Dear design office,

We run gait training for people who can't walk unaided, and we need a walking exoskeleton. It should drive the hips and knees. The wearer uses two forearm crutches and an assistant walks behind. We expect to take about 60 a year. This is a premium product: cost matters less than safety and fit.

Wearers weigh up to 100 kg and stand 1.60 to 1.90 m tall. It must fit 380 to 470 mm from hip to knee, 440 to 560 mm from knee to foot support, and 340 to 440 mm between the frame's legs at the hips. Patients change every session, so we want to set these without tools.

It must let them sit down and rise, with help from their arms and the assistant: 95 degrees of flexion at the hip and 100 at the knee. Walking needs 15 degrees of hip extension. In swing, the knee should move 60 degrees in 0.6 s and the toes must not hang. Allow for 1,000 N on one foot. The feet stay in the wearer's own training shoes, about 72 mm wide inside at the heel.

If power fails or someone stops the machine, the knees must not fold. The assistant must then be able to free them by hand and still have both hands for the wearer. The assistant needs a secure hold and a way to halt the gait without letting go. The wearer needs controls at one hand.

A charge should last four hours of sessions with their usual halts, at 70 W on average. We work indoors at 10 to 40 °C. The frame, without crutches and shoes, should weigh no more than 32 kg and pass an 850 mm clear doorway at its widest setting.

Regards,
Head of rehabilitation

**Design reasoning**

**What the joints have to do**

Swing sets the everyday torque. A heavy wearer's leg is about 16 kg and the frame's about 8.5 kg, with their common centre some 0.35 m below the hip. At 30 degrees of flexion that asks 24.5 × 9.81 × 0.35 × sin 30° = 42 N m. Moving the knee 60 degrees in 0.6 s averages 100 deg/s, or 157 deg/s at the peak of a smooth motion.

Rising is harder. About 109 kg sits above the knees. With a 470 mm thigh its centre is roughly 235 mm behind them, so 80 N m a knee lifts 2 × 80 / 0.235 = 680 N of 1,070 N. Arms and assistant lift the rest. Carrying it all would take about 125 N m a knee, and much heavier legs.

**A drive that fits beside the thigh**

A motor in line with the reducer is simplest, but at the knee it stacks to 52 + 25 + 14.5 + 3 = 94.5 mm. I put the motor 85.5 mm along the thigh and join the two by a toothed belt. The module is then 68 mm thick.

One drive serves all four joints. A 200 W motor gives 0.5 N m, or 1 N m briefly. The belt's 36 and 30 teeth and a 100:1 strain wave set make 120:1. At 67 % efficiency this gives 0.5 × 120 × 0.67 = 40 N m rated and 80 N m peak, at 183 deg/s. Swing passes the rating only near its ends.

A crossed roller bearing, 60 × 76 × 8 mm, carries each joint. At the longest shank the foot's centre lies 157 mm inward of the bearing, so 1,000 N makes 157 N m. The knee crank's neck is 49 × 13 mm. With a lever of 142 mm it sees 142,000 / (49 × 13² / 6) = 103 MPa, against about 500 MPa yield for 7075-T6. The pelvis arm's neck also twists and has a cable groove. I estimate 145 MPa at its worst edge, still to be tested.

**A thigh that changes length and stays stiff**

One telescopic tube would have to fit between the two motors. At the shortest thigh 370 - 2 × 115.5 = 139 mm is free there, and 120 mm of travel leaves 19 mm of that for overlap. Instead, hip and knee each get a module that reaches 184 mm from its axis, and two flat steel rails bridge them. At 370 mm the modules are 2 mm apart; at 490 mm the gap is 122 mm.

The rails lie 57 mm apart, so they take the sideways moment as push and pull: 165 N m / 0.057 m = 2.9 kN, plus half the foot load on the inner one, 3.4 kN. Friction under a cam lever is a poor bet for that. The lever therefore presses three 3 mm pins into the outer rail and four into the inner one, about 850 N on each inner pin. It shuts only at a 5 mm setting, and a catch holds its tip. The rails are 450 HB steel, so that their holes don't wear.

**Getting the foot under the hip**

The modules stand outside the thighs. At 410 mm hip width an upright shank would set the feet 358 mm apart; leaning it 15 degrees inward brings them to 222 mm. The price is that a longer shank moves the foot further inward. At 340 mm width and 560 mm shank the foot centres would be only 47 mm from the middle, and shoes about 113 mm wide would collide. Each leg can therefore tilt 3 degrees outward on two M10 screws; 2 degrees suffices here.

The shank is a 26 × 22 mm bar in a lipped channel, both 7075. One lever presses index pins into the bar and a second clamps it. I estimate 130 MPa at the bar's index holes at full length.

**An ankle without a motor**

A driven ankle would add mass where it costs most in swing. A coil spring behind the axis lifts the toes with about 2.5 N m. A foot and shoe of some 2.5 kg, centred 50 mm ahead, need 1.2 N m. A screw in front is the toe stop. With 1,000 N under the ball of the foot, 130 mm ahead, it takes 130 / 20 × 1,000 = 6.5 kN, so the foot bracket that meets it is hardened 420 stainless. The bracket steps in by 16 mm under the ankle bone, and foot plate and bracket together are about 68 mm wide.

**Holding the wearer**

Padded cuffs close round thigh and shin with ratchet buckles. A corset, shoulder straps and a seat strap hold the trunk. The back slides over 90 mm for torso length. The assistant has two upright handles with a halt button on top of each. A control box with display sits on the right crutch's grip.

**When the power goes**

Each knee motor has a spring-applied 1.3 N m brake, worth 1.3 × 120 = 156 N m at the knee before losses. Its release latches, so the assistant's hands are free again. The stop button cuts motor power and the brakes' coils, and shorts the windings, which slows the knee until its brake closes. The hips have no brake: that saves mass, and leaves the trunk to the crutches and the assistant. Whether they can hold it when the hips lose power stays open: the buyer must be asked, and if they can't, the hips need brakes too.

**Energy and wiring**

Two packs hold 2 × 25.55 × 7 = 358 Wh, or 5.1 hours at 70 W. Each has fourteen 18650 cells of 3.5 Ah, seven high and two deep, in 72 × 42 × 135 mm. They hang low behind the pelvis. Each drive has its own driver board on a CAN bus, so two braided cables in line are enough for a side. The first runs along the pelvis arm and crosses the hip over its axis to the hip's board. The second goes on through the thigh gap to the knee's, with a loop for the length setting. Nothing crosses the knee.

**Making sixty a year**

No casting or moulding tool pays at this volume. Drive housings, pelvis arms, cranks, shank bars and channels are milled from 7075. Side plates are laser-cut 3 mm 7075 with milled grooves. Covers are 5052 sheet, which takes tight bends. The back housing and belt guards are sintered PA12, which allows closed shapes without tools. Textiles are cut flat and sewn. Reducers, motors, brakes, bearings, levers, buckles, packs and crutches are bought.

**Building and opening it**

Each drive is built and closed as a unit. The outer plates are joined by their rail, the drives set on them by spigots, then rear covers and shank added. Legs bolt to the width bars; front covers, cables and inner plates follow, then cuffs and textiles. In service, the rear cover comes off, at the knee after the thigh lever, and uncovers the belt and the motor's screws. With these loosened, the motor slides to tension the belt.

**Check against the brief**

- Lengths: met, 370 to 490 mm for 380 to 470, and 420 to 590 mm for 440 to 560. For wearers 1.60 to 1.90 m tall, the back's 90 mm stands against about 0.29 × 300 = 87 mm, so it is to be tried on both.
- Hip width: the frame sets 320 to 460 mm. Seated, it is missed below about 350 mm, where the thigh cuffs meet; narrower wearers need a smaller thigh cuff, whose width is still to be worked out.
- Setting without tools: met for both lengths, and for width from about 380 mm up. Missed below that: cuffs or, with a long shank, shoes can then meet unless the legs are tilted, and the tilt needs a key. It must get a lock that is set by hand, whose hold against the leg's sideways moment is to be tested. The two screws hold by friction, tightened to 60 N m each, which a hand lever doesn't reach. Pins or teeth must therefore carry that moment, and their form is still to be worked out. The smaller thigh cuff must change without a key too; two screws hold the cuff to its bar, so a fastening for the hand is still to be worked out. The foot's eversion, which levels the sole after a tilt, and the shin cuff's sideways setting take keys as well and need hand locks.
- Joint travel: met, hip 108 degrees flexion for 95 and 21 extension for 15, knee 112 for 100.
- Swing speed: met, 183 against 157 deg/s.
- Rising: met only with the help the brief allows, about 390 N for the heaviest wearer. How long the motors hold their peak is to be tested.
- 1,000 N on one foot: to be tested. The crank's neck has a wide margin to yield; bearing, ankle stop and fatigue are open.
- Toes in swing: met by calculation, 2.5 against 1.2 N m.
- Training shoe: the foot piece goes in, about 68 in 72 mm. It takes 5 mm of the foot's width and lifts the foot by 4 + 5 + 3 = 12 mm, so comfort in a snug shoe is to be tested.
- Knees on power loss: missed with a broken belt, and to be tested with a whole one. The brake's 156 N m stands against about 125 N m a knee at the start of rising. Weak spot: the brake acts through the belt, so a broken belt frees the knee. Comparing the two encoders detects this but doesn't hold the joint. The brake must move to the gear's input shaft, past the belt; for the same hold it then needs 156 / 100 = 1.56 N m, and outside the pulley it makes the knee module about 14.5 mm thicker. Its seat, its hand release and the way to the belt behind it are still to be worked out.
- Assistant's hold: two handles, but their strength isn't shown. The load of catching a stumbling wearer must be set, and the 22 × 1.5 mm tubes and their M6 screws worked out for it and tested.
- Assistant's halt, wearer's controls: met, by a button on top of each handle and the box on the right crutch.
- Freeing the knees: the release latches, so both hands stay free. How hard a freed knee is to move against its 120:1 gearing is to be tested. After a stop its shorted windings drag too; how they open once it is freed is to be worked out.
- Four hours: met at 70 W with new packs, by 28 %. Walking without a halt draws about 150 W and empties them in 2.4 hours. Worn to 80 %, packs of 5.7 Ah would hold only 233 Wh; those of 7 Ah still hold 2 × 25.55 × 7 × 0.8 = 286 Wh. That is only 2 % above the 4 × 70 = 280 Wh needed, so the running time of worn packs is to be tested, at 10 °C too.
- 10 to 40 °C: to be tested, motor heating above all.
- Mass: the budget is 25 kg, but the pieces add up to an estimated 27.8 kg. Within 32 kg, to be weighed.
- Doorway: met, under 760 of 850 mm over the hip hooks at the widest setting.
- Cost: not costed.

The model below still lacks the moved knee brakes, the tilt lock, the hand locks for eversion and shin cuff, the smaller thigh cuff with its hand fastening, and a way to open a freed knee's windings. All must be in before release, and nobody should walk in the frame before the brakes are, before the need for hip brakes is settled, and before the knees' hold, the handles and the 1,000 N on one foot have passed their tests.

design.py (build123d, millimetres) builds the pieces and their assembly, and ends with product, the parts list, where each made piece names the folder of its shop programs. Its other words: bodies: what moves as one, the first standing still; joins: how the copies of a body hold; joints: a tree, each at 0 in the pose drawn; stops: copies that meet at the end of a range; couples: gears, screws, belts and cables; followers: pushed along until they touch; springs: their two ends; order: each copy with the way it comes from, and how far; show: about six seconds of the product at work; stands: false if it is held, hung or bolted down; slings: cloth or cord fast to two bodies; limbs: a latch, tab or flap that bends as part of its piece; carries: the load of its use; yearly: how many are made in a year; spec: the ratings, loads, sizes and flows of such a product; drives: what moves each axis; balances: it walks, flies, swims or balances; harnesses: wires and cables with their ends, holds and runs, cut to length; tolerances: datums, sizes and fits that matter, by piece. Part 1 of 5:

FILE: design.py
"""Walking exoskeleton with driven hips and knees, sprung ankles and two forearm crutches."""

from functools import cache
from math import asin, atan2, copysign, cos, degrees, hypot, pi, radians, sin, sqrt, tan

from build123d import *


SIDES = {1: "left", -1: "right"}
HIP_WIDTH, HIP_WIDTHS = 410, (320, 460)
THIGH, THIGHS = 420, (370, 490)
SHANK, SHANKS = 450, (420, 590)  # knee to foot plate
HIP_RANGE, KNEE_RANGE, ANKLE_RANGE = (-21, 108), (-2, 112), (-25, 15)
TILT_RANGE, EVERSION_RANGE = (-4, 3), (-2.5, 2.5)  # eversion is set midway in its 5 degrees
BACK_TRAVEL, THIGH_CUFF_TRAVEL, SHIN_BACK_TRAVEL, SHIN_IN_TRAVEL = (-60, 30), (-25, 25), (-15, 25), (0, 30)
HIP_ANGLE, KNEE_ANGLE = {1: 9, -1: 43}, {1: 21, -1: 81}
ANKLE_ANGLE = KNEE_ANGLE[1] - HIP_ANGLE[1]
CRUTCH_TIP = {1: (432, 32), -1: (-450, -404)}
CRUTCH_LEAN = {1: (10, -9, -86), -1: (-8, 10.5, -92)}  # forward, sideways, heading of the grip
WEARER_SHOULDER, CRUTCH_SWING = (200, -30, 550), 12

# ---- Threads and fits
PITCH = {2.5: 0.45, 3: 0.5, 4: 0.7, 5: 0.8, 6: 1, 8: 1.25, 10: 1.5, 14: 2}
TAP_DRILL = {2.5: 2.05, 3: 2.5, 4: 3.3, 5: 4.2, 6: 5, 8: 6.8, 10: 8.5, 14: 12}
CLEAR = {2.5: 2.9, 3: 3.4, 4: 4.5, 5: 5.5, 6: 6.6, 8: 9, 10: 10.2}
SUNK_HEAD = 2.24  # ISO 10642, times d
UNLOCKED = ["Button screw M5x25"]  # it has a lock nut; all other machine screws have a locking patch
WASHER, SLEEVE = {4: (4.3, 12, 1), 5: (5.3, 15, 1.2), 6: (6.4, 30, 1.6)}, (4.2, 6)  # sleeves take the screws' pull across cloth
SLIP, SLIDE, TIGHT, PRESS = 0.04, 0.1, 0.008, 0.02
STUD_SLOT, NUT_W, NUT_EDGE, NUT_T, NUT_WAY, PEG_D, PEG_AT = 6.4, 12, 7, 5, 12.2, 4, 9
PEG_REACH = PEG_AT + PEG_D / 2 - 3
TICK_D, TICK_DEPTH, SHANK_TICKS, WIDTH_TICKS, BACK_TICK, BACK_STEP = 1, 0.15, (12, 9), (14, 8), 12, 15  # scales: long and short ticks in turn

# ---- Thigh module: x from the joint's axis to mid-thigh, y forward, z outward from the inner face
MODULE_T, MODULE_L, MODULE_R, FRONT, REAR, PLATE_T = 68, 184, 50, 66, -33, 3
HIP_NOSE_R, HIP_NOSE_X, HIP_COVER_TURN = 108, 40, 21
KNEE_NOSE_R, KNEE_NOSE_TURN, KNEE_COVER_TAIL = 32, 55, 16
KNEE_CORNER = (FRONT * cos(radians(KNEE_NOSE_TURN)) - MODULE_R) / sin(radians(KNEE_NOSE_TURN))
KNEE_NOSE_X = KNEE_CORNER + KNEE_NOSE_R * tan(radians(KNEE_NOSE_TURN / 2))
FRONT_T, FRONT_END, GROOVE_LIP, GROOVE_DEPTH = 2, 181, 1, 1.5
FRONT_Y = FRONT - GROOVE_LIP - SLIDE
FRONT_SCREWS = {"hip": [(48 + 22 * k, 0) for k in range(5)], "knee": [(38, 0), (63, 0), (85, 0), (175, -15), (175, 15)]}
TIE_X, TIE_Y, TIE_Z = {"hip": 174, "knee": 140}, 52, 15
COVER_T, COVER_X, COVER_EDGE = 1.5, (44, 182), 21
COVER_ROW = [(x, 12) for x in (57, 108, 158, 172)]
COVER_SCREWS = {"hip": COVER_ROW, "knee": [*COVER_ROW, (160, -18)]}
COVER_CUT, APRON_X, APRON_T = 69, (43, 92), 2  # behind the knee the sheet ends 25 from the bent shank, and rubber shuts the rest
CAP_D, CAP_SEAT, KNEE_CAP_D, KNEE_CAP_EYE = 14, 10, 20, (6, -1)
RAIL_T, RAIL_Y, RAIL_W, RAIL_BOLTS = 5, 45, 30, (142, 175)
KEY_W, KEY_X, KEY_CAP, KEY_SCREWS = 8, (133, 181), (16, 4), (140, 174)
TENON_W, TENON_PLAY, RAIL_RELIEF = 14, 0.06, 0.25  # rails and keys are let into the plates, which takes the torque off their screws
LOCK_AT, SCALE_X, SCALE_STEP, SIGHT_Y, DOT_D = (140, 12), 45, 5, 37.5, 2
INDEX_D, INDEX_L, INDEX_NOSE, INDEX_Y, INDEX_DEPTH, LOCK_LIFT = 3, {"thigh": 10, "shank": 14}, 0.6, 11.5, 2.6, 3
CLAMP_T, BRIDGE_T, ROD_X, ROD_D, ROD_L, PIN_PLATE_T = 9.5, 7, 160, 5, 65, {"thigh": 4, "shank": 6.5}
LOCK_SPRING_X, LOCK_SPRING_D, LOCK_SPRING_WIRE, LOCK_SPRING_L, LOCK_SPRING_FREE, LOCK_SPRING_COILS = 10.5, 9, 1, 8, 15, 4  # 34 N shut, 19 N open
CAM_D, CAM_WASHER, LOCK_STUD = 15, 3, {"thigh": 14, "shank": 36, "thigh cuff": 20, "shin cuff": 25}
CAM_PAST, LEVER_OPEN, LEVER_TIP = 0.4, 97, (60, 13)  # shut, a cam stands 8 degrees past its dead centre
CATCH_W, CATCH_T, CATCH_ROOT, CATCH_BARB, CATCH_SWING, CATCH_SCREWS = 18, 3, (52.5, -24), 3.5, 5, [(-4.5, -31), (4.5, -31)]
GUARD_R, GUARD_T, GUARD_SCREW = 23, 2, [(-28, 0)]
HOOK_Y, HOOK_T, HOOK_L, HOOK_H, HOOK_SCREWS = -36, 10, 75, 28, (-7, 7)

# ---- Drive, in the module's frame
FLANGE_Z, RING_Z, ROLLER_Z, SPLINE_Z, DECK_Z = (9, 17), (18, 22), (22, 30), (42, 49), (48, 52)
DRUM_D, DECK_W, DECK_END, POST_D = 94, 60, 180.5, 11
NECK_Z, NECK_FROM, NECK_R, NECK_BLEND = 4, 2.5, 8, 20  # toward its neck a link's flange is 13 thick, and it runs into the link with a radius
POSTS = [(x, y) for x in (54, 174.5) for y in (-24, 24)]
POST_END, POST_SLANT = 66, 30  # the two posts beside the drum carry the leg's sideways moment
SPIGOT_X, SPIGOT_D, SPIGOT_H, SPIGOT_LEAD = 46.5, 7, 1.4, 0.3  # their spigots are let into the plates, which takes the shear off the screws
SPIGOTS = [(SPIGOT_X, y + copysign(POST_D - SPIGOT_D, y) / 2) for _, y in POSTS[:2]]
ROLLER_D, SEAL_D, HUB_PILOT, FLANGE_PCD = (60, 76), (64, 72), 30, 50
SPLINE_D, SPLINE_PCD, CUP_Z, CUP_D, CUP_BORE, CUP_PCD = 85, 79, (32, 35), 64, 24, 32  # strain wave set, size 25, short
NIP, HUB_BOSS, HUB_RING_T, HUB_RING_PCD, HUB_DOWEL = 0.25, 42, 2.5, 53, [(21.5, 0)]  # both seats are shorter than the bearing (8 -0.12) by the nip
RING_PCD, PIN_ANGLE, PIN_D, BUFFER_D, SCALE_R, OVERRUN = 85, 22.5, 6, 10, 35, 1
TRACK_FLOOR, TRACK_CORNER, PIN_Z = 11, 6.2, (11.5, 31.5)  # the stops' track has a floor: it leaves slots of 7 at most, too narrow for a finger
SHAFT_D, WAVE_BORE, BALL_OD, BALL_W, BALL_Z, WAVE_Z = 8, 10, 16, 5, (30, 46), (41, 45)  # 688 bearings
PIN_GUIDE = PIN_D + 0.03  # the stop ring backs the pins close to their load
SHAFT_FLAT, WAVE_FLAT, ORING = 3.5, 4.2, (70, 1)
BELT_PITCH, BELT_TEETH, BELT_W, TEETH, PULLEY_Z = 3, 90, 9, (36, 30), (53, 64)
PITCH_R = [n * BELT_PITCH / 2 / pi for n in TEETH]
PULLEY_R = [r - 0.38 for r in PITCH_R]  # HTD 3M
MOTOR_X = (BELT_TEETH - sum(TEETH) / 2) * BELT_PITCH / 2
MOTOR_D, MOTOR_Z, MOTOR_PILOT, MOTOR_PCD, BRAKE_D, BRAKE_Z, BRAKE_PCD = 60, (23, 48), 20, 42, 56, 8.5, 50
RELEASE_L, RELEASE_T, RELEASE_KNOB, RELEASE_ANGLE, RELEASE_SWING, RELEASE_NOTCH = 50, 2.5, 14, 94, 20, (79.5, 99.5, 10)  # the knee brake's hand release
PCB_T, DRIVER_X, DRIVER_SIZE, DRIVER_Z = 1.6, 142.5, (50, 58), 45
THERMAL_T = DECK_Z[0] - DRIVER_Z + 0.5  # the board squeezes it by a seventh
DRIVER_HOLES = [(x, y) for x in (-21, 21) for y in (-25, 25)]
BUNDLE_D, CLIP_T, CLIP_REACH = 5, 0.8, 8

# ---- Pelvis and back: origin midway between the hips
ARM_ANGLE, ARM_W, ARM_START, ARM_TOP = 45, 44, 53, 51
ARM_CLIPS = [(82 * cos(radians(ARM_ANGLE)), 82 * sin(radians(ARM_ANGLE)), ARM_ANGLE), (100, 116, 90)]
ARM_NECK_END, CABLE_WAY, CABLE_ROOM, CABLE_RELIEF = 74, 6.4, 35, 0.5  # the leg's cable runs through the neck to a room on the hip's axis
BAR_Y, BAR_Z, BAR_L = (128, 150), (90, 140), 209
TILT_Z, TILT_PIVOT, TILT_LOCK, TILT_WASHER = 30, 101, 129, (10.5, 20, 2)  # two M10 of class 12.9 at 60 N m hold 180 N m
BEAM_X, BEAM_Y, BEAM_Z, BEAM_WEB, WIDTH_LEVER = 160, 110, (80, 150), 118, 130
BEAM_SCREWS = [(x, z) for x in (-150, -86, 86, 150) for z in (85, 145)]
FRAME_SCREWS = [(x, z) for x in (-80, 80) for z in (95, 135)]
BACK_W, BACK_Z, BACK_WALL, REAR_T, REAR_Z = 200, (-35, 345), 2.5, 4, (78, 152)
BACK_PROFILE = [(206, -35, 12), (206, 140, 40), (180, 205, 60), (168, 345)]
FRAME_T, FRAME_Z, GUIDE_H, GUIDE_X = 6, (40, 372), 9, 48
SPINE_W, SPINE_T, SPINE_Z, SPINE_LEAN, SPINE_TOP, YOKE_W, BACK_LEVER = 60, 5, (240, 436), 35, 62, 200, 358
PACK, PACK_X, PACK_Z, PACK_PAD = (72, 42, 135), 37.5, -23, 3
TRAY_SCREWS = [(x, z) for x in (-84, 84) for z in (5, 55)]
WELLS = [(x, z) for x in (-91, 91) for z in (-20, 310)]
MAIN_Z, MAIN_SIZE, STANDOFF = 200, (160, 76), 8
MAIN_HOLES = [(x, y) for x in (-75, 0, 75) for y in (-33, 33)]
COMPUTER_Z, COMPUTER_SIZE = 273, (60, 56)
COMPUTER_HOLES = [(x, y) for x in (-26, 26) for y in (-24, 24)]
PANEL_T, PANEL_Y, PANEL_SCREWS, SWITCH_X, LEAD_AT = 2, 147, [(-50, 328), (50, 328)], (70, 34, -68), (88, 262)
HANDLE_D, HANDLE_X, HANDLE_Y, HANDLE_Z, HANDLE_R, HANDLE_SCREWS = 22, (112, 240), 134, (166, 312), 45, (123, 147)
HANDLE_WALL, HANDLE_BLOCK, HANDLE_SLIT, GRIP_Z, HEAD_TOP = 1.5, (46, 32), 3, (214, 286), 335
BUTTON_D, BUTTON_Z, BUTTON_WALL, BUTTON_DEPTH, HANDLE_LEAD_Y, GROMMET_T = 12, 331, 4, 18, 140, 3

# ---- Shank: x along it, z outward
SLANT, CHANNEL_TOP, CHANNEL, CHANNEL_MOUTH = 15, (24, 70), (226, 38, 30), 18
CRANK_X, CRANK_W, CRANK_TOP, CRANK_SLOT, CHEEK_SCREWS = (52, 134), 49, 48, (62, 40), [(7, 4), (44, 6)]
CHEEK_DOWEL, CHEEK_DOWELS = (6, 10), [(15, -7), (56, 3)]  # they carry the leg's sideways moment
STRUT_W, STRUT_Z, STRUT_TOP, KINK, SHANK_LEVERS = 26, (-12, 10), 24, 262, (194, 216)
STRUT_PLAY, STRUT_INDEX_Y, SPRING_SEAT, TONGUE_T = 0.15, 8.5, 3.5, 14  # the play leaves room for the hard anodising
SHANK_TRAVEL = [(v - SHANK) / cos(radians(SLANT)) for v in SHANKS]

# ---- Ankle: origin on its axis, x backward, y up
ANKLE_H, ANKLE_X, ANKLE_T, ANKLE_TOP, ANKLE_ROOF, ANKLE_PIN = 90, (-28, 30), 22, 57, 13, 10
BUSH_D, BUSH_L, BUSH_FLANGE, THRUST, ANKLE_PAD_T = 12, 7, (18, 1), (24, 1), 3
ANKLE_SHAFT, BUSH_BORE, BUSH_GRIP = ANKLE_PIN - 0.02, ANKLE_PIN + 0.025, 0.04  # ISO 3547 bushes: seats 12 H7, shaft 10 f7
ANKLE_HEAD, ANKLE_PIN_L, ANKLE_PLAY = (15, 1), 26, 0.15  # the pin's head is on the wearer's side, its circlip outside
CIRCLIP_GROOVE, CIRCLIP_T, CIRCLIP_BACK, CIRCLIP_EAR, CIRCLIP_EYE = (9.6, 1.1), 1, 1.8, 3.3, 1.5  # DIN 471 10 x 1
KNUCKLE_H, KNUCKLE_PIN, FORK_W, FORK_ROOT, TAIL_W, TAIL_T, TAIL_END, EVERSION_SCREW = 44, (6, 26), 18, 30, 10, 8, 15, 21
KNUCKLE_BORE = KNUCKLE_PIN[0] + 0.03
ANKLE_ARM, HEEL_BALL, HEEL_PLUG, TOE_STOP, TOE_THREAD, LOBE_R = 20, 11, 46, 6, 32, 15
SPRING_D, SPRING_WIRE, SPRING_FREE, SPRING_COILS = 11.6, 2, 53, 13  # 2.5 N m with the foot square, 5.7 N m toes down
STIRRUP_T, STIRRUP_HEAD, STIRRUP_R, STIRRUP_Y, SOLE_T, FOOT_IN = 5, 12, 7.5, (-44, 14), 16, 49
JOGGLE_AT, JOGGLE, JOGGLE_ANGLE = 18, 16, 50  # under the ankle bone the bracket steps in to the foot plate's edge
TREAD_X, TREAD_ROOT, TREAD_TIP = (-24, 21), -90, -136  # its tread backs the foot plate to beyond the ball of the foot
INSOLE_T, LINER_T, INSOLE_HOLES = 4, 3, [(x, y) for x in (-10, 10) for y in (-110, -16, 5)]
SHOE_ROWS = [(0, -194, 62, 50, 40), (12, -204, 67, 54, 41), (26, -205, 67, 54, 40), (42, -190, 66, 52, 41),
             (58, -152, 65, 50, 46), (76, -108, 62, 48, 48), (94, -78, 59, 45, 46), (112, -62, 57, 42, 43)]  # z, toe, heel, half widths
SHOE_COLLAR = (74, 55)  # under the inner and the outer ankle bone
SHOE_OUT = 1  # the shoe centres itself on plate and bracket, 68 wide together

# ---- Cuffs, the middle one of three sizes: half width, height, half the straps' spacing, buckles off the middle, flap height, strap tail
CUFF = {"thigh": (74, 130, 39, 16, 156, 62), "shin": (58, 120, 37, 12, 48, 128)}
CUFF_SIDE, CUFF_FLAT, SHELL_T, PAD_T, FLAP_T, LADDER_T, LADDER_W, BUCKLE_RISE = 18, 40, 4, 6, 5, 2.5, 18, 4
TOOTH, TOOTH_DEPTH, PAWL_X = 3, 1, -6
SLIDER_ANGLE, SLIDER_BAR, SLIDER_TAPE = 50, (6, 2), 1
SCALLOP = 48  # in the back of the thigh cuff, where the shin cuff comes when the knee is bent
THIGH_CUFF_X, CARRIER_X, CARRIER_FLOOR, CARRIER_T, CUFF_BAR, CUFF_LEVER = 152, 141, 5, 12, (24, 11), -60
BAR_FLANGE, BAR_LEDGE, BRACKET_FLANGE, BRACKET_LIPS = (28, 3.5), 4, (30, 4), 55  # both cuff slides run in T-slots, which take the cuffs' moments
FLANGE_END = 4  # ahead of it the cuff bar leaves room for the thigh lock's pin plate to lift
BAR_WAY, BRACKET_WAY, CARRIER_Y = BAR_FLANGE[0] + 0.4, BRACKET_FLANGE[0] + 0.6, (CUFF_LEVER - 10, 26)
SHIN_SPRING_WIRE, SHIN_SPRING_L, SHIN_SPRING_FREE, SHIN_SPRING_COILS = 0.7, 4.5, 11, 2.5  # 11 N shut, 6 N open
CARRIER_SCREWS = [(x, y) for x in (-18, 18) for y in (-24, 18)]
SHIN_CUFF_AT, BRACKET_X, BRACKET_W, BRACKET_T, BRACKET_SINK, CUFF_SCREW = (112, -8, -145), 114, 24, 12, 2, 11
BRACKET_SIDE, BRACKET_R, BAR_SCREWS, RIVET_EDGE, RIVET_HOLE = 14, 6, (-5, 12), 10, 4.2
BRACKET_LEAD = SHIN_BACK_TRAVEL[1] + CRANK_W / 2  # it fills its guide at every setting
SHIN_BACK = SHIN_CUFF_AT[1] + CUFF_SIDE + CUFF["shin"][0] - CUFF_FLAT / 2

# ---- Textiles
CORSET_X, CORSET_FRONT, CORSET_T, CORSET_R, CORSET_GAP, CORSET_Z = 156, -135, 5, (105, 80), 8, (-10, 210, 295)
CORSET_BACK = BEAM_Y - FRAME_T - GUIDE_H
CORSET_SCREWS = [(x, z) for x in (-39, 39) for z in (60, 250)]
STIFFENER_T, BACK_PAD_T, PLACKET_T, BELT_LAP, RING_ROWS = 3, 8, 2, 50, (34, 98, 162)  # the lap is in degrees of the front corner
BAND_L, BAND_W, BAND_T, BELT_RING = 48, 50, 1.5, (15, 57, 3)
TAB_R, TAB_W, TAB_FROM, TAB_END = CORSET_R[0] + 2 * BAND_T + BELT_RING[2], 36, 18, 6
STRAP_W, STRAP_T, STRAP_X, WEB_W, WEB_T, CHEST_Z = 50, 5, (72, 122), 25, 2, 418
CAM_BUCKLE, CHEST_BUCKLE_X, CHEST_BUCKLE, CHEST_W = (36, 31), 42, (52, 26, 7), 20
STRAP_PATH = [126, (56, 118), 30, (120, 27), 90]
SEAT_AT, SEAT_W, SEAT_T, SEAT_Y, SEAT_R, SEAT_POST = (122, -15), 56, 3, 118, 75, 12

# ---- Crutch: z along the tube, x along the grip
TUBE_D, COLLAR_Z, SOCKET_Z, GRIP_H, GRIP_L, GRIP_END_D, STEM_LEAN, STEM_L = (19, 22), 295, 795, 880, 126, 40, 22, 250
REMOTE_X, REMOTE_W, REMOTE_WALL, REMOTE_PCB, REMOTE_SIZE = (112, 190), 46, 2.5, (158, 11), (56, 38)
REMOTE_HOLES = [(-24, -15), (-24, 15), (24, -15), (24, 15)]
USB_PLUG, USB_Z = (13.4, 7.6), 14.2  # room for a USB Type-C plug's moulding, 12.35 x 6.5
REMOTE_BUTTONS, DISPLAY_X, CELL_D, CELL_L = [(-14, -11), (-14, 11), (-22, 0)], 2, 18.6, 68


# ================================================================ Features
CUT, LOW, CENTRE = Mode.SUBTRACT, (Align.CENTER, Align.CENTER, Align.MIN), ((0, 0),)
FACING = Plane(origin=(0, 0, 0), x_dir=(-1, 0, 0), z_dir=(0, 1, 0))  # seen from behind: across, up, and y as height


def polar(r, angle, x=0):
    return x + r * cos(radians(angle)), r * sin(radians(angle))


def bolt_circle(pcd, count, first=0, x=0):
    return [polar(pcd / 2, first + 360 * k / count, x) for k in range(count)]


def rod(d, z0, z1, spots=CENTRE, on=Plane.XY, mode=Mode.ADD):
    with Locations(*[on.location * Pos(x, y, min(z0, z1)) for x, y in spots]):
        Cylinder(d / 2, abs(z1 - z0), align=LOW, mode=mode)


def bore(d, z0, z1, spots=CENTRE, on=Plane.XY):
    rod(d, z0, z1, spots, on, CUT)


def tapped(d, z0, z1, spots=CENTRE, on=Plane.XY):
    """Blind threads from z0 to z1; the tap drill goes three pitches further."""
    bore(d, z0, z1, spots, on)
    bore(TAP_DRILL[d], z0, z1 + 3 * PITCH[d] * (1 if z1 > z0 else -1), spots, on)


def lead_in(d, z, size, spots=CENTRE, on=Plane.XY):
    """A 45 degree chamfer at the mouth z of a hole, which runs the way of size's sign."""
    with Locations(*[on.location * Pos(x, y, z) * Rot(0 if size > 0 else 180, 0, 0) for x, y in spots]):
        Cone(d / 2 + abs(size), d / 2, abs(size), align=LOW, mode=CUT)


def countersunk(d, z0, z1, spots=CENTRE, on=Plane.XY):
    bore(CLEAR[d], z0, z1, spots, on)
    lead_in(CLEAR[d], z0, (SUNK_HEAD * d - CLEAR[d]) / 2 * (1 if z1 > z0 else -1), spots, on)


def outline(*corners):
    """A sketch through corners (x, y) or (x, y, radius)."""
    points, ends = [Vector(*c[:2]) for c in corners], []
    for k, (p, c) in enumerate(zip(points, corners)):
        a, b, r = (points[k - 1] - p).normalized(), (points[(k + 1) % len(points)] - p).normalized(), c[2] if c[2:] else 0
        half = radians(a.get_angle(b)) / 2
        ends.append((p + a * r / tan(half), p + (a + b).normalized() * (r / sin(half) - r), p + b * r / tan(half)) if r else (p,))
    with BuildSketch() as sketch:
        with BuildLine():
            for before, here in zip(ends[-1:] + ends, ends):
                if (here[0] - before[-1]).length > 1e-6:
                    Line(before[-1], here[0])
                if here[1:]:
                    ThreePointArc(*here)
        make_face()
    return sketch.sketch


def oblong(x0, x1, y0, y1, r=0):
    return outline((x0, y0, r), (x1, y0, r), (x1, y1, r), (x0, y1, r))


def slot(a, b, width):
    with BuildSketch() as sketch:
        SlotCenterPoint(((a[0] + b[0]) / 2, (a[1] + b[1]) / 2), b, width)
    return sketch.sketch


def sector(r0, r1, a0, a1, corner=0):
    with BuildSketch() as sketch:
        with BuildLine():
            for r, a in ((r0, a0), (r1, a1)):
                ThreePointArc(polar(r, a0), polar(r, (a0 + a1) / 2), polar(r, a1))
                Line(polar(r0, a), polar(r1, a))
        make_face()
        if corner:
            fillet(sketch.vertices().sort_by_distance((0, 0, 0))[:2], corner)
    return sketch.sketch


def pierced(blank, *openings):
    """A sketch less its openings: other sketches, or round holes as (d, spots)."""
    with BuildSketch() as sketch:
        add(blank)
        for opening in openings:
            if isinstance(opening, tuple):
                with Locations(*opening[1]):
                    Circle(opening[0] / 2, mode=CUT)
            else:
                add(opening, mode=CUT)
    return sketch.sketch


def prism(sketch, z0, z1, on=Plane.XY, mode=Mode.ADD):
    extrude(on.offset(min(z0, z1)) * sketch, amount=abs(z1 - z0), dir=on.z_dir, mode=mode)


def pocket(sketch, z0, z1, on=Plane.XY):
    prism(sketch, z0, z1, on, CUT)


def turned(profile, mode=Mode.ADD):
    """Revolves corners (diameter, z) about z."""
    revolve(Plane.XZ * outline(*[(d / 2, *rest) for d, *rest in profile]), Axis.Z, mode=mode)


def ticks(places, lengths, y=0):
    """The lines of a scale along x."""
    return [((x, y - lengths[k % 2] / 2), (x, y + lengths[k % 2] / 2)) for k, x in enumerate(places)]


def engraved(lines, on):
    """Round-bottomed ticks in a face."""
    centres = on.offset(TICK_D / 2 - TICK_DEPTH)
    for a, b in lines:
        half = pierced(slot(a, b, TICK_D), oblong(a[0], a[0] + TICK_D, a[1] - TICK_D, b[1] + TICK_D))
        revolve(centres * half, Axis(centres.from_local_coords(a), on.y_dir), mode=CUT)


def hexagon(across):
    return outline(*bolt_circle(across / cos(pi / 6), 6))


def d_shape(d, flat):
    with BuildSketch() as sketch:
        Circle(d / 2)
        add(oblong(-d, d, flat, d), mode=CUT)
    return sketch.sketch


def sleeve(inner, outer, z0, z1):
    with BuildPart() as part:
        rod(outer, z0, z1)
        if inner:
            bore(inner, z0, z1)
    return part.part


def mirrored(piece):
    with BuildPart() as part:
        mirror(piece, about=Plane.XZ)
    return part.part


def round_bend(r, angle, t):
    """From a bend's start to its end; a negative angle bends downward."""
    centre = r + t if angle > 0 else -r
    return Pos(0, 0, centre) * Rot(0, -angle, 0) * Pos(0, 0, -centre)


def stages(path, t):
    """A path is flat lengths and bends (inner radius, angle) in turn. Gives for each its start in the blank, its length there and its place."""
    x, at, out = 0, Location(), []
    for step in path:
        if isinstance(step, tuple):
            r, angle = step
            length, move = radians(abs(angle)) * (r + k_factor(r, t) * t), round_bend(r, angle, t)
        else:
            length, move = step, Pos(step, 0, 0)
        out.append((x, length, at))
        x, at = x + length, at * move
    return out + [(x, 0, at)]


def starts(path, t):
    return [x for x, _, _ in stages(path, t)]


def k_factor(r, t):
    return 0.38 if r <= t else 0.43 if r <= 3 * t else 0.5


def folded(blank, t, path):
    """A blank that lies along x, bent along the path."""
    face = blank.face()

    def across(x):
        box = Compound(face.intersect(Edge.make_line((x, -999), (x, 999))).edges()).bounding_box()
        return Plane.YZ * oblong(box.min.Y, box.max.Y, 0, t).face()

    with BuildPart() as part:
        for step, (x, length, at) in zip(path, stages(path, t)):
            if not isinstance(step, tuple):
                flat = face & oblong(x, x + length, -999, 999).face()
                extrude([at * Pos(-x, 0) * f for f in flat.faces()], amount=t, dir=Plane(at).z_dir)
                continue
            r, angle = step
            cuts = [across(x + length * k / 12) for k in range(13)]
            if all(abs(c.area - cuts[0].area) + (c.center() - cuts[0].center()).length < 1e-3 for c in cuts):
                axis = Axis((0, 0, r + t), (0, -1, 0)) if angle > 0 else Axis((0, 0, -r), (0, 1, 0))
                revolve(at * cuts[0], axis.located(at), abs(angle))
            else:
                loft([at * round_bend(r, angle * k / 12, t) * c for k, c in enumerate(cuts)])
    return part.part


def plate(blank, t):
    with BuildPart() as part:
        prism(blank, 0, t)
    return part.part


def frame(origin, x, z):
    return Plane(origin=origin, x_dir=x, z_dir=z).location


# ================================================================ Drive: one design for hips and knees
RING_SPOTS = bolt_circle(RING_PCD, 8, PIN_ANGLE)
RING_SCREWS, STOP_PINS = RING_SPOTS[1:7], RING_SPOTS[::7]
HEAD_SCREWS = [polar(RING_PCD / 2, a) for a in (-7, 7)]
SPLINE_SCREWS = bolt_circle(SPLINE_PCD, 12, 15)
CUP_SCREWS = bolt_circle(CUP_PCD, 8)
HUB_RING_SCREWS = bolt_circle(HUB_RING_PCD, 8)
FLANGE_SCREWS = bolt_circle(FLANGE_PCD, 8, 22.5)
MOTOR_SCREWS = bolt_circle(MOTOR_PCD, 3, 180)  # clear of the belt's two runs
BRAKE_SCREWS = bolt_circle(BRAKE_PCD, 3, 180)
INSIDE = (PLATE_T, MODULE_T - PLATE_T)
BELT_MID = sum(PULLEY_Z) / 2
HUB_FACE, DOWEL_L = ROLLER_Z[1] - NIP, 8
HUB_PROFILE = [(0, 14), (HUB_PILOT - 1, 14), (HUB_PILOT - SLIP, 14.5), (HUB_PILOT - SLIP, FLANGE_Z[1]), (SEAL_D[0] - 1, FLANGE_Z[1]),
               (SEAL_D[0], FLANGE_Z[1] + 0.8), (SEAL_D[0], ROLLER_Z[0]), (ROLLER_D[0], ROLLER_Z[0]), (ROLLER_D[0], HUB_FACE - 0.5),
               (ROLLER_D[0] - 1, HUB_FACE), (HUB_BOSS, HUB_FACE), (HUB_BOSS, CUP_Z[0]), (CUP_BORE - SLIP, CUP_Z[0]), (CUP_BORE - SLIP, CUP_Z[1] - 0.5), (CUP_BORE - 1, CUP_Z[1]),
               (BALL_OD + 0.6, CUP_Z[1]), (BALL_OD, CUP_Z[1] - 0.3), (BALL_OD, BALL_Z[0] - 0.2), (13, BALL_Z[0] - 0.2), (13, BALL_Z[0] - 2), (0, BALL_Z[0] - 2)]
RING_PROFILE = [(SEAL_D[1] + 1, RING_Z[0]), (DRUM_D - 1, RING_Z[0]), (DRUM_D, RING_Z[0] + 0.5), (DRUM_D, RING_Z[1]), (SEAL_D[1], RING_Z[1]), (SEAL_D[1], RING_Z[0] + 0.5)]
LID_PROFILE = [(BALL_OD + 0.6, BALL_Z[1]), (24, BALL_Z[1]), (24, SPLINE_Z[1]), (SPLINE_D - 0.6, SPLINE_Z[1]), (SPLINE_D - SLIP, SPLINE_Z[1] + 0.3),
               (SPLINE_D - SLIP, DECK_Z[1]), (13, DECK_Z[1]), (13, BALL_Z[1] + BALL_W), (BALL_OD, BALL_Z[1] + BALL_W), (BALL_OD, BALL_Z[1] + 0.3)]
SHAFT_PROFILE = [(0, BALL_Z[0]), (SHAFT_D - 1, BALL_Z[0]), (SHAFT_D + TIGHT, BALL_Z[0] + 0.5), (SHAFT_D + TIGHT, BALL_Z[0] + BALL_W), (WAVE_BORE, BALL_Z[0] + BALL_W),
                 (WAVE_BORE, 36), (14, 36), (14, WAVE_Z[0]), (WAVE_BORE + PRESS, WAVE_Z[0]), (WAVE_BORE + PRESS, WAVE_Z[1] - 0.2), (SHAFT_D + TIGHT, WAVE_Z[1] - 0.2),
                 (SHAFT_D + TIGHT, DECK_Z[1]), (SHAFT_D - 0.02, PULLEY_Z[0]), (SHAFT_D - 0.02, PULLEY_Z[1] - 0.5), (SHAFT_D - 1, PULLEY_Z[1]), (0, PULLEY_Z[1])]


def drum_posts(gap=0):
    """Their noses carry the spigots, and slant away from the link's flange and the lid's screws"""
    nose, (near, far) = SPIGOT_D / 2 + gap, [POSTS[1][1] + side * (POST_D / 2 + gap) for side in (-1, 1)]
    tip = SPIGOT_X - nose / tan(radians(POST_SLANT / 2))
    corners = [(tip, far, nose), (tip + (far - near) / tan(radians(POST_SLANT)), near, POST_D / 2), (POST_END, near, 0), (POST_END, far, 0)]
    return Sketch([outline(*[(x, side * y, r) for x, y, r in corners[::side]]) for side in SIDES])


def make_drive_housing():
    half, face = DECK_W / 2, ROLLER_Z[0] + NIP  # the stop ring bears on the bearing, not on the drum
    with BuildPart() as part:
        with BuildSketch(mode=Mode.PRIVATE) as plan:
            Circle(DRUM_D / 2)
            add(oblong(0, DECK_END, -half, half, 6))
            fillet(plan.vertices().filter_by(lambda v: 30 < v.X < 40), 12)
        prism(plan.sketch, face, DECK_Z[1])
        pocket(oblong(POST_END, DECK_END, -DECK_W, DECK_W), face, DECK_Z[0])
        prism(drum_posts(), *INSIDE)
        bore(MOTOR_D + 5, INSIDE[0], DECK_Z[0], [(MOTOR_X, 0)])
        rod(SPIGOT_D - TENON_PLAY, INSIDE[0] - SPIGOT_H, INSIDE[1] + SPIGOT_H, SPIGOTS)
        levels = part.edges().group_by(Axis.Z)
        chamfer(levels[0] + levels[-1], SPIGOT_LEAD)
        bay, bosses = oblong(DRIVER_X, POSTS[2][0] + 1, -18, 18, 8.5), [(DRIVER_X + x, y) for x, y in DRIVER_HOLES]
        prism(pierced(slot(*POSTS[2:], POST_D), bay), *INSIDE)  # end wall
        prism(pierced(oblong(bosses[2][0] - 4, DECK_END, -half, half, 6), bay), DRIVER_Z, DECK_Z[0])
        rod(7, DRIVER_Z, DECK_Z[0], bosses[:2])
        bore(3, DRIVER_Z, DECK_Z[1], bosses)
        for x, y in POSTS[:2]:
            prism(oblong(x, MOTOR_X + 30, *sorted(copysign(v, y) for v in (abs(y) - 1, abs(y) + POST_D / 2))), DECK_Z[1], DECK_Z[1] + 4)  # ribs beside the belt
        bore(ROLLER_D[1] - 5, face, DECK_Z[1])
        bore(ROLLER_D[1], face, ROLLER_Z[1])
        lead_in(ROLLER_D[1], face, 0.4)
        bore(SPLINE_D, SPLINE_Z[0], DECK_Z[1])
        lead_in(SPLINE_D, DECK_Z[1], -0.4)
        tapped(3, SPLINE_Z[0], SPLINE_Z[0] - 7, SPLINE_SCREWS)
        tapped(3, face, face + 7, RING_SCREWS + HEAD_SCREWS)
        bore(PIN_D, face, PIN_Z[1] + NIP, STOP_PINS)
        pocket(slot((MOTOR_X - 1.5, 0), (MOTOR_X + 1, 0), MOTOR_PILOT + 0.2), *DECK_Z)  # the motor slides to tension the belt
        for x, y in MOTOR_SCREWS:
            pocket(slot((MOTOR_X + x - 1.5, y), (MOTOR_X + x + 1, y), CLEAR[3]), *DECK_Z)
        tapped(4, INSIDE[0], INSIDE[0] + 9, POSTS)
        tapped(4, INSIDE[1], INSIDE[1] - 9, POSTS)
    return part.part


def make_output_hub():
    with BuildPart() as part:
        turned(HUB_PROFILE)
        bore(5, FLANGE_Z[1], ROLLER_Z[1], FLANGE_SCREWS)
        tapped(4, CUP_Z[0], CUP_Z[0] - 10.5, CUP_SCREWS)
        tapped(3, HUB_FACE, HUB_FACE - 6.5, HUB_RING_SCREWS)
        bore(PEG_D, FLANGE_Z[1], FLANGE_Z[1] + 6, HUB_DOWEL)
    return part.part


def flat_hub_ring():
    """Clamps the output bearing's inner ring."""
    with BuildSketch() as blank:
        Circle(SEAL_D[0] / 2)
    return pierced(blank.sketch, (HUB_BOSS + 0.3, CENTRE)), HUB_RING_T


def make_hub_ring():
    with BuildPart() as part:
        prism(flat_hub_ring()[0], 0, HUB_RING_T)
        countersunk(3, HUB_RING_T, 0, HUB_RING_SCREWS)
    return part.part


def make_stop_ring():
    with BuildPart() as part:
        turned(RING_PROFILE)
        countersunk(3, *RING_Z, RING_SCREWS)
        bore(CLEAR[3], *RING_Z, HEAD_SCREWS)
        bore(PIN_GUIDE, *RING_Z, STOP_PINS)
    return part.part


def make_gear_lid():
    with BuildPart() as part:
        turned(LID_PROFILE)
        turned([(ORING[0], SPLINE_Z[1]), (ORING[0] + 3.4, SPLINE_Z[1]), (ORING[0] + 3.4, SPLINE_Z[1] + 0.8), (ORING[0], SPLINE_Z[1] + 0.8)], CUT)
        bore(CLEAR[3], SPLINE_Z[1], DECK_Z[1], SPLINE_SCREWS)
    return part.part


def make_input_shaft():
    with BuildPart() as part:
        turned(SHAFT_PROFILE)
        pocket(oblong(-9, 9, WAVE_FLAT, 9), WAVE_Z[0], BALL_Z[1])
        pocket(oblong(-9, 9, SHAFT_FLAT, 9), *PULLEY_Z)
    return part.part


def flat_wave_spacer():
    """Shuts the wave generator in between the shaft's collar and the bearing."""
    with BuildSketch() as blank:
        Circle(WAVE_BORE / 2 + 1.2)
    return pierced(blank.sketch, (SHAFT_D + 0.2, CENTRE)), BALL_Z[1] - WAVE_Z[1]


def make_wave_spacer():
    return plate(*flat_wave_spacer())


def make_circular_spline():
    with BuildPart() as part:
        rod(SPLINE_D, *SPLINE_Z)
        bore(CUP_D + 0.4, *SPLINE_Z)
        bore(CLEAR[3], *SPLINE_Z, SPLINE_SCREWS)
    return part.part


def make_flexspline():
    rim = SPLINE_Z[1] - 0.5
    with BuildPart() as part:
        turned([(CUP_BORE, CUP_Z[0]), (42, CUP_Z[0]), (42, CUP_Z[0] + 1), (CUP_D, CUP_Z[0] + 1), (CUP_D, rim), (CUP_D - 1.4, rim),
                (CUP_D - 1.4, CUP_Z[0] + 1.7), (42, CUP_Z[0] + 1.7), (42, CUP_Z[1]), (CUP_BORE, CUP_Z[1])])
        bore(CLEAR[4], *CUP_Z, CUP_SCREWS)
    return part.part


def make_wave_generator():
    rim = SPLINE_Z[1] - 0.6
    with BuildPart() as part:
        turned([(0, WAVE_Z[0]), (44, WAVE_Z[0]), (44, SPLINE_Z[0]), (CUP_D - 1.6, SPLINE_Z[0]), (CUP_D - 1.6, rim), (38, rim), (38, WAVE_Z[1]), (0, WAVE_Z[1])])
        pocket(d_shape(WAVE_BORE, WAVE_FLAT), *WAVE_Z)
    return part.part


def make_motor_stator():
    with BuildPart() as part:
        rod(MOTOR_D, *MOTOR_Z)
        rod(MOTOR_PILOT, MOTOR_Z[1], MOTOR_Z[1] + 2)
        bore(39, MOTOR_Z[0] + 4.9, MOTOR_Z[1] - 4.9)
        bore(SHAFT_D + SLIP, MOTOR_Z[0], MOTOR_Z[1] + 2)
        bore(3, MOTOR_Z[1] - 6, MOTOR_Z[1], MOTOR_SCREWS)
        bore(3, MOTOR_Z[0], MOTOR_Z[0] + 7, BRAKE_SCREWS)
    return part.part


def make_motor_rotor():
    with BuildPart() as part:
        rod(SHAFT_D, BRAKE_Z + 7, PULLEY_Z[1])
        rod(38, MOTOR_Z[0] + 5, MOTOR_Z[1] - 5)
        for span in (PULLEY_Z, (BRAKE_Z, MOTOR_Z[0] - 1)):
            pocket(oblong(-9, 9, SHAFT_FLAT, 9), *span)
    return part.part


def make_brake_magnet():
    with BuildPart() as part:
        rod(BRAKE_D, BRAKE_Z, MOTOR_Z[0])
        bore(18, BRAKE_Z, MOTOR_Z[0])
        bore(44, MOTOR_Z[0] - 4.1, MOTOR_Z[0] - 1.4)
        bore(CLEAR[3], BRAKE_Z, MOTOR_Z[0], BRAKE_SCREWS)
    return part.part


def make_brake_release():
    """Turns on the brake's end face. The brake's own cam, set for the left or the right hand, lifts the armature,
    and its detent holds the lever at either end; cam and detent are undrawn"""
    with BuildPart() as part:
        rod(24, BRAKE_Z - RELEASE_T, BRAKE_Z)
        rod(18 - SLIDE, BRAKE_Z, BRAKE_Z + 5)
        prism(oblong(0, RELEASE_L, -3, 3), BRAKE_Z - RELEASE_T, BRAKE_Z)
        with Locations((RELEASE_L, 0, BRAKE_Z - RELEASE_T / 2)):
            Sphere(RELEASE_KNOB / 2)
    return part.part


def make_brake_disc():
    with BuildPart() as part:
        rod(43, MOTOR_Z[0] - 4, MOTOR_Z[0] - 1.5)
        rod(15, BRAKE_Z + 7, MOTOR_Z[0] - 1.5)
        pocket(d_shape(SHAFT_D, SHAFT_FLAT), BRAKE_Z, MOTOR_Z[0])
    return part.part


def make_pulley(k):
    """0: the gear's pulley; 1: the motor's, which has flanges."""
    with BuildPart() as part:
        rod(2 * PULLEY_R[k], *PULLEY_Z)
        bore(1.9, *PULLEY_Z, bolt_circle(2 * PULLEY_R[k] - 0.6, TEETH[k]))
        for z in (PULLEY_Z[0], PULLEY_Z[1] - 0.7) if k else ():
            rod(2 * PULLEY_R[k] + 4, z, z + 0.7)
        bore(SHAFT_D, *PULLEY_Z)
        bore(3, 0, PULLEY_R[k], [(0, BELT_MID)], FACING)
    return part.part


def make_timing_belt():
    lean = degrees(asin((PULLEY_R[0] - PULLEY_R[1]) / MOTOR_X))
    with BuildPart() as part:
        with BuildSketch(Plane.XY.offset(BELT_MID)):
            for grow, mode in ((1.2, Mode.ADD), (0, CUT)):
                big, small = PULLEY_R[0] + grow, PULLEY_R[1] + grow
                with BuildLine():
                    a = ThreePointArc(polar(big, 90 - lean), (-big, 0), polar(big, lean - 90))
                    b = ThreePointArc(polar(small, lean - 90, MOTOR_X), (MOTOR_X + small, 0), polar(small, 90 - lean, MOTOR_X))
                    Line(a @ 1, b @ 0)
                    Line(b @ 1, a @ 0)
                make_face(mode=mode)
            with Locations(*[Rot(0, 0, -side * lean) * Pos(x, side * PULLEY_R[0]) for side in (-1, 1) for x in range(9, 79, BELT_PITCH)]):
                Circle(0.9)  # teeth on the free runs only
        extrude(amount=BELT_W / 2, both=True)
    return part.part


def make_encoder_head():
    with BuildPart() as part:
        prism(oblong(SCALE_R + 2.2, 48.5, -10, 10, 1), FLANGE_Z[0] + 3, RING_Z[0])
        countersunk(3, FLANGE_Z[0] + 3, RING_Z[0], HEAD_SCREWS)
    return part.part


def make_encoder_scale():
    with BuildPart() as part:
        prism(sector(SCALE_R, SCALE_R + 1.5, -68, 68), PIN_Z[0], FLANGE_Z[1])
    return part.part


def make_ball_bearing_outer_ring():
    with BuildPart() as part:
        turned([(13.4, 0), (BALL_OD, 0), (BALL_OD, BALL_W), (13.4, BALL_W), (13.4, BALL_W - 0.3), (10.7, BALL_W - 0.3), (10.7, 0.3), (13.4, 0.3)])
    return part.part


def make_o_ring():
    with BuildPart() as part:
        Torus(sum(ORING) / 2, ORING[1] / 2)
    return part.part


def board(size, holes, d):
    return plate(pierced(oblong(-size[0] / 2, size[0] / 2, -size[1] / 2, size[1] / 2), (d, holes)), PCB_T)


def make_driver_board():
    return board(DRIVER_SIZE, DRIVER_HOLES, 3.2)


def flat_thermal_pad():
    return oblong(-14, 3, -15, 15, 2), THERMAL_T


def make_thermal_pad():
    return plate(*flat_thermal_pad())


def flange_screws(ahead):
    """Those in the thin half of a link's flange, and those in the thick half, whose middle lies at the angle ahead."""
    thick = [p for p in FLANGE_SCREWS if Vector(*p).dot(Vector(*polar(1, ahead))) > 0]
    return [p for p in FLANGE_SCREWS if p not in thick], thick


def link_flange(neck, ahead, start, end, first, last):
    """The disc on a drive's hub. Its neck points ahead, meets the link at start and is thick as far as end.
    The module's middle sweeps from first to last, and the stop buffers run in the track."""
    reach, along = PIN_ANGLE + degrees(asin(BUFFER_D / RING_PCD)) + OVERRUN, Rot(0, 0, ahead)
    with BuildSketch() as sketch:
        Circle(DRUM_D / 2)
        add(neck)
        fillet(sketch.vertices().filter_by(lambda v: abs(hypot(v.X, v.Y) - DRUM_D / 2) < 0.01 and abs(v.Y) > 1), NECK_BLEND)
    (low, high), top = FLANGE_Z, FLANGE_Z[1] + NECK_R + 1
    side = outline((-DRUM_D, low), (NECK_FROM, low), (NECK_FROM, NECK_Z), (end, NECK_Z), (end, top), (start, top), (start, high, NECK_R), (-DRUM_D, high))
    prism(sketch.sketch, NECK_Z, top)
    prism(side, -DRUM_D, DRUM_D, Plane(along * Plane.XZ.location), Mode.INTERSECT)
    pocket(sector(SCALE_R, DRUM_D / 2 + 1, first - reach, last + reach, TRACK_CORNER), TRACK_FLOOR, high)
    bore(HUB_PILOT, high - 4, high)
    lead_in(HUB_PILOT, high, -0.5)
    for z, spots in zip((low, NECK_Z), flange_screws(ahead)):
        countersunk(5, z, high, spots)
    bore(PEG_D + 0.1, NECK_Z, high, HUB_DOWEL)


def make_belt_guard():
    """Shuts the belt off from the open nose; its ends lie against the housing's posts."""
    z = DECK_Z[1] + 0.4, INSIDE[1]
    with BuildPart() as part:
        prism(slot((0, 0), (MOTOR_X, 0), 2 * GUARD_R), *z)
        prism(slot((0, 0), *GUARD_SCREW, 8), *z)
        pocket(slot((0, 0), (MOTOR_X, 0), 2 * (GUARD_R - GUARD_T)), *z)
        pocket(oblong(SPIGOT_X - 1, MODULE_L, -DECK_W, DECK_W), *z)
        pocket(drum_posts(0.3), *z)
        bore(2.3, z[1] - 9, z[1], GUARD_SCREW)
    return part.part


# ================================================================ Thigh
KEY_ENDS = KEY_X[0] + KEY_W / 2, KEY_X[1] - KEY_W / 2
INNER_PINS = [(x, y) for x in (-SCALE_STEP, SCALE_STEP) for y in (-INDEX_Y, INDEX_Y)]


def tenon(joint, play=0):
    ends, width = (RAIL_BOLTS, TENON_W) if joint == "hip" else (KEY_ENDS, KEY_W)
    return slot(*[(x, 0) for x in ends], width - play)


def front_path(joint):
    r, x, turn, tail = (HIP_NOSE_R, HIP_NOSE_X, HIP_COVER_TURN, []) if joint == "hip" else (KNEE_NOSE_R, KNEE_NOSE_X, KNEE_NOSE_TURN, [KNEE_COVER_TAIL])
    return [FRONT_END - x, (r - (FRONT - FRONT_Y) - FRONT_T, turn), *tail]


def flat_side_plate(joint, outer):
    with BuildSketch() as blank:
        Circle(MODULE_R)
        with BuildLine():
            if joint == "hip":
                touch, start = polar(MODULE_R, degrees(atan2(HIP_NOSE_R - FRONT, -HIP_NOSE_X))), (HIP_NOSE_X, FRONT)
                RadiusArc(touch, start, HIP_NOSE_R)
            else:
                touch, start = polar(MODULE_R, 90 + KNEE_NOSE_TURN), (KNEE_NOSE_X, FRONT)
                Line(touch, JernArc(start, (-1, 0), KNEE_NOSE_R, KNEE_NOSE_TURN) @ 1)
            Polyline(start, (MODULE_L, FRONT), (MODULE_L, REAR), (0, REAR), touch)
        make_face()
        fillet(blank.vertices().filter_by(lambda v: v.X > MODULE_L - 1), 1)
        fillet(blank.vertices().filter_by(lambda v: abs(v.Y - REAR) < 0.01 and v.X < MODULE_R), 6)
    openings = [(CLEAR[6], [(x, RAIL_Y) for x in RAIL_BOLTS])] if joint == "hip" else [(CLEAR[5], [(x, RAIL_Y) for x in KEY_SCREWS])]
    if outer:
        openings += [oblong(61, 120, -24, 4, 4), (4, [(MOTOR_X + x, y) for x, y in MOTOR_SCREWS if y > 4])]  # to the belt and the motor's screws
        openings += [(CLEAR[3], GUARD_SCREW)]
    openings += {("hip", True): [(CLEAR[5], [(x, HOOK_Y) for x in HOOK_SCREWS])],
                 ("hip", False): [],
                 ("knee", True): [(CLEAR[6], [LOCK_AT]), slot((SCALE_X, SIGHT_Y), (SCALE_X + THIGHS[1] - THIGHS[0], SIGHT_Y), 3)],
                 ("knee", False): [(CLEAR[4], [(CARRIER_X + x, y) for x, y in CARRIER_SCREWS]), (CLEAR[ROD_D], [(ROD_X, RAIL_Y)])]}[joint, outer]
    return pierced(blank.sketch, *openings), PLATE_T


def scale_ticks():
    return [((SCALE_X + x, SIGHT_Y - 2.5), (SCALE_X + x, SIGHT_Y - (8 if x % 10 == 0 else 6))) for x in range(0, THIGHS[1] - THIGHS[0] + 1, SCALE_STEP)]

@cache
def side_plate(joint, outer):
    """The front is toward +y; the outer plate shows its top, the inner one its underside."""
    out, inside = (PLATE_T, 0) if outer else (0, PLATE_T)
    straight, (r, turn), *tail = front_path(joint)
    y = FRONT_Y - FRONT_T / 2
    with BuildPart() as part:
        prism(flat_side_plate(joint, outer)[0], 0, PLATE_T)
        with BuildSketch(Plane.XY.offset(inside)):  # groove for the front cover
            with BuildLine():
                bend = JernArc(Line((FRONT_END, y), (FRONT_END - straight, y)) @ 1, (-1, 0), r + FRONT_T / 2, turn)
                if tail:
                    Line(bend @ 1, bend @ 1 + (bend % 1) * tail[0])
                offset(amount=FRONT_T / 2 + SLIDE)
            make_face()
        extrude(amount=GROOVE_DEPTH, both=True, mode=CUT)
        pocket(Pos(0, RAIL_Y) * tenon(joint), inside - GROOVE_DEPTH, inside + GROOVE_DEPTH)
        bore(SPIGOT_D, inside - GROOVE_DEPTH, inside + GROOVE_DEPTH, SPIGOTS)
        countersunk(4, out, inside, POSTS)
        bore(CAP_SEAT, 0, PLATE_T)
        if outer:
            bore(3, 0, PLATE_T, COVER_SCREWS[joint])
        elif joint == "hip":
            bore(SEAT_POST, 0, PLATE_T, [SEAT_AT])
        else:
            bore(INDEX_D + SLIDE, 0, PLATE_T, [(ROD_X + x, RAIL_Y + y) for x, y in INNER_PINS])
        if outer and joint == "knee":
            pocket(Sketch([oblong(x - 0.1, x + 0.1, y0, y1) for (x, y1), (_, y0) in scale_ticks()]), PLATE_T - 0.3, PLATE_T)
    return part.part


def make_left_hip_outer_plate():
    return mirrored(side_plate("hip", True))


def make_right_hip_outer_plate():
    return side_plate("hip", True)


def make_left_hip_inner_plate():
    return mirrored(side_plate("hip", False))


def make_right_hip_inner_plate():
    return side_plate("hip", False)


def make_left_knee_outer_plate():
    return side_plate("knee", True)


def make_right_knee_outer_plate():
    return mirrored(side_plate("knee", True))


def make_left_knee_inner_plate():
    return side_plate("knee", False)


def make_right_knee_inner_plate():
    return mirrored(side_plate("knee", False))


def cap_profile(d):
    return [(0, -PLATE_T + 0.2), (CAP_SEAT - 0.6, -PLATE_T + 0.2), (CAP_SEAT + 0.04, -PLATE_T + 0.8), (CAP_SEAT + 0.04, 0), (d, 0), (d, 0.8), (d - 2, 1.5), (0, 1.5)]


def make_axis_cap():
    with BuildPart() as part:
        turned(cap_profile(CAP_D))
    return part.part


def make_knee_axis_cap():
    with BuildPart() as part:
        turned(cap_profile(KNEE_CAP_D))
        bore(*KNEE_CAP_EYE, PLATE_T)
    return part.part


def flat_front_cover(joint):
    path, half = front_path(joint), MODULE_T / 2 - PLATE_T + GROOVE_DEPTH - 0.2
    end = starts(path, FRONT_T)[-1]
    side = [(0, half - 1.5), (1.5, half - 1.5), (1.5, half), (end - 1.5, half), (end - 1.5, half - 1.5), (end, half - 1.5)]
    if joint == "hip":  # it ends in the roll, short of the groove's round end
        path[1] = (path[1][0], path[1][1] - 1)
        side[3:] = [(starts(path, FRONT_T)[-1], half)]
    blank = outline(*[(x, -y) for x, y in side], *side[::-1])
    return pierced(blank, (CLEAR[3], [(FRONT_END - x, z) for x, z in FRONT_SCREWS[joint]])), FRONT_T, path


def make_hip_front_cover():
    return folded(*flat_front_cover("hip"))


def make_knee_front_cover():
    return folded(*flat_front_cover("knee"))


def cable_guide(joint):
    """Keeps the thigh cable off the front cover's screws and carries its tie, on either side"""
    top, x, spots = FRONT_Y - FRONT_T, TIE_X[joint], FRONT_SCREWS[joint]
    on, finger = Plane.XZ.offset(-top), top - TIE_Y - BUNDLE_D / 2
    with BuildPart() as part:
        prism(oblong(spots[0][0] - 5, FRONT_END - 1, -5, 5, 2), 0, finger, on)
        if joint == "knee":
            prism(slot(*spots[-2:], 10), 0, finger, on)
        prism(oblong(x - 7, x + 7, -TIE_Z - 3, TIE_Z + 3, 1), 0, finger, on)
        for side in (-1, 1):
            pocket(oblong(x - 3, x + 3, side * 5, side * (TIE_Z + 3)), 0, finger - 2.5, on)
            pocket(oblong(x - 3, x + 3, side * 5, side * (TIE_Z - 3)), 0, finger, on)
        bore(2.3, 0, finger, spots, on)
    return part.part


def make_hip_cable_guide():
    return cable_guide("hip")


def make_knee_cable_guide():
    return cable_guide("knee")


def flat_rear_cover(joint, hand):
    """From the flange's front edge back round the corner."""
    path = [COVER_EDGE - REAR, (COVER_T, 90), MODULE_T - COVER_T]
    (near, far), end = COVER_X, starts(path, COVER_T)[-1]
    on_flange = lambda spots: [(COVER_EDGE - y, -hand * x) for x, y in spots]
    corners, openings = [(end, near, 3)], [(CLEAR[3], on_flange(COVER_SCREWS[joint]))]
    if joint == "knee":  # cut back from the shank, notched for the brake's release and drilled for the lever's catch
        corners = [(path[0] - 1, near, 3), (path[0] - 1, COVER_CUT, 0.8), (end, COVER_CUT, 3)]
        notch = oblong(end - RELEASE_NOTCH[2], end + 9, *sorted(-hand * x for x in RELEASE_NOTCH[:2]), 1)
        openings += [notch, (CLEAR[6], on_flange([LOCK_AT])), (2.3, [(end - MODULE_T - COVER_T - z, -hand * (LOCK_AT[0] + x)) for x, z in CATCH_SCREWS])]
    blank = outline(*[(a, -hand * x, r) for a, x, r in [(0, near, 3), *corners, (end, far, 3), (0, far, 3)][::-hand]])
    return pierced(blank, *openings), COVER_T, path


def make_rear_cover_a():
    return folded(*flat_rear_cover("knee", 1))


def make_rear_cover_b():
    return mirrored(make_rear_cover_a())


def make_hip_rear_cover_a():
    return folded(*flat_rear_cover("hip", 1))


def make_hip_rear_cover_b():
    return mirrored(make_hip_rear_cover_a())


def flat_knee_guard():
    """Bonded inside the rear cover, it reaches to the drum: fingers stay out of the joint, and the shank meets no hard edge"""
    (near, far), low, high = APRON_X, INSIDE[0] + 0.5, INSIDE[1] - 0.5
    x, z = RELEASE_NOTCH[0] - 1, RELEASE_NOTCH[2] + 1
    return outline((near, low, 3), (x, low, 1), (x, z, 1), (far, z, 3), (far, high, 3), (near, high, 3)), APRON_T


def make_knee_guard():
    return plate(*flat_knee_guard())


CATCH_SEAT, CATCH_FOOT = LOCK_AT[1] - REAR + 2 * COVER_T, 9


def make_lever_catch():
    """In the thigh lever's frame. Its arm shuts the gap under the lever's tip, and its head snaps over the tip and both its sides; a thumb draws it back.
    The root lies inside the barb, so a pull on the lever draws the catch tighter"""
    (x, z), (tip, top), half = CATCH_ROOT, LEVER_TIP, CATCH_T / 2
    foot, under = CATCH_SEAT + CATCH_FOOT, top + 0.75
    with BuildPart() as part:
        prism(outline((CATCH_SEAT, z - 20), (foot, z - 12, 2), (foot, z, 1), (x + half, z, 1), (tip + CATCH_T, top - 5, 10), (tip + CATCH_T, top + 8, 0.5),
                      (tip + 1, top + 8, 0.5), (tip - CATCH_BARB, under + 1), (tip - CATCH_BARB, top - 3), (tip, top - 5), (x - half, z, 1), (CATCH_SEAT, z)),
              -CATCH_W / 2, CATCH_W / 2, Plane.XZ)
        pocket(oblong(0, tip, top - 5, under), -6.3, 6.3, Plane.XZ)
        bore(CLEAR[3], CATCH_SEAT, foot, CATCH_SCREWS, Plane.YZ)
    return part.part


RAIL_MARK = THIGHS[0] - SCALE_X
OUTER_PINS = [(RAIL_Y - INDEX_Y - LOCK_AT[1], k * SCALE_STEP) for k in (-1, 0, 1)]
ROD_SEATS = {hand: (RAIL_Y - LOCK_AT[1], hand * (LOCK_AT[0] - ROD_X)) for hand in SIDES}
PIN_PLATE_Z = PLATE_T + INDEX_DEPTH - INDEX_L["thigh"]


def make_thigh_rail():
    with BuildPart() as part:
        prism(oblong(RAIL_BOLTS[0] - 12, THIGHS[0] - 2, -RAIL_W / 2, RAIL_W / 2, 4), 0, RAIL_T)
        pocket(slot((THIGHS[0] - KEY_X[1] + KEY_W / 2, 0), (THIGHS[1] - KEY_X[0] - KEY_W / 2, 0), KEY_W), 0, RAIL_T)
        pocket(oblong(0, MODULE_L + 2, -RAIL_W, RAIL_W), 0, RAIL_RELIEF)  # only the tenon seats on the hip plate
        prism(tenon("hip", TENON_PLAY), -GROOVE_DEPTH, RAIL_RELIEF)
        bore(CLEAR[6], -GROOVE_DEPTH, RAIL_T, [(x, 0) for x in RAIL_BOLTS])
        bore(DOT_D, 0, RAIL_T, [(RAIL_MARK, side * (RAIL_Y - SIGHT_Y)) for side in (-1, 1)])  # the dot that the scale is read by
        row = range(THIGHS[0] - ROD_X - SCALE_STEP, THIGHS[1] - LOCK_AT[0] + SCALE_STEP + 1, SCALE_STEP)
        bore(INDEX_D + SLIDE, 0, RAIL_T, [(x, side * INDEX_Y) for x in row for side in (-1, 1)])
    return part.part
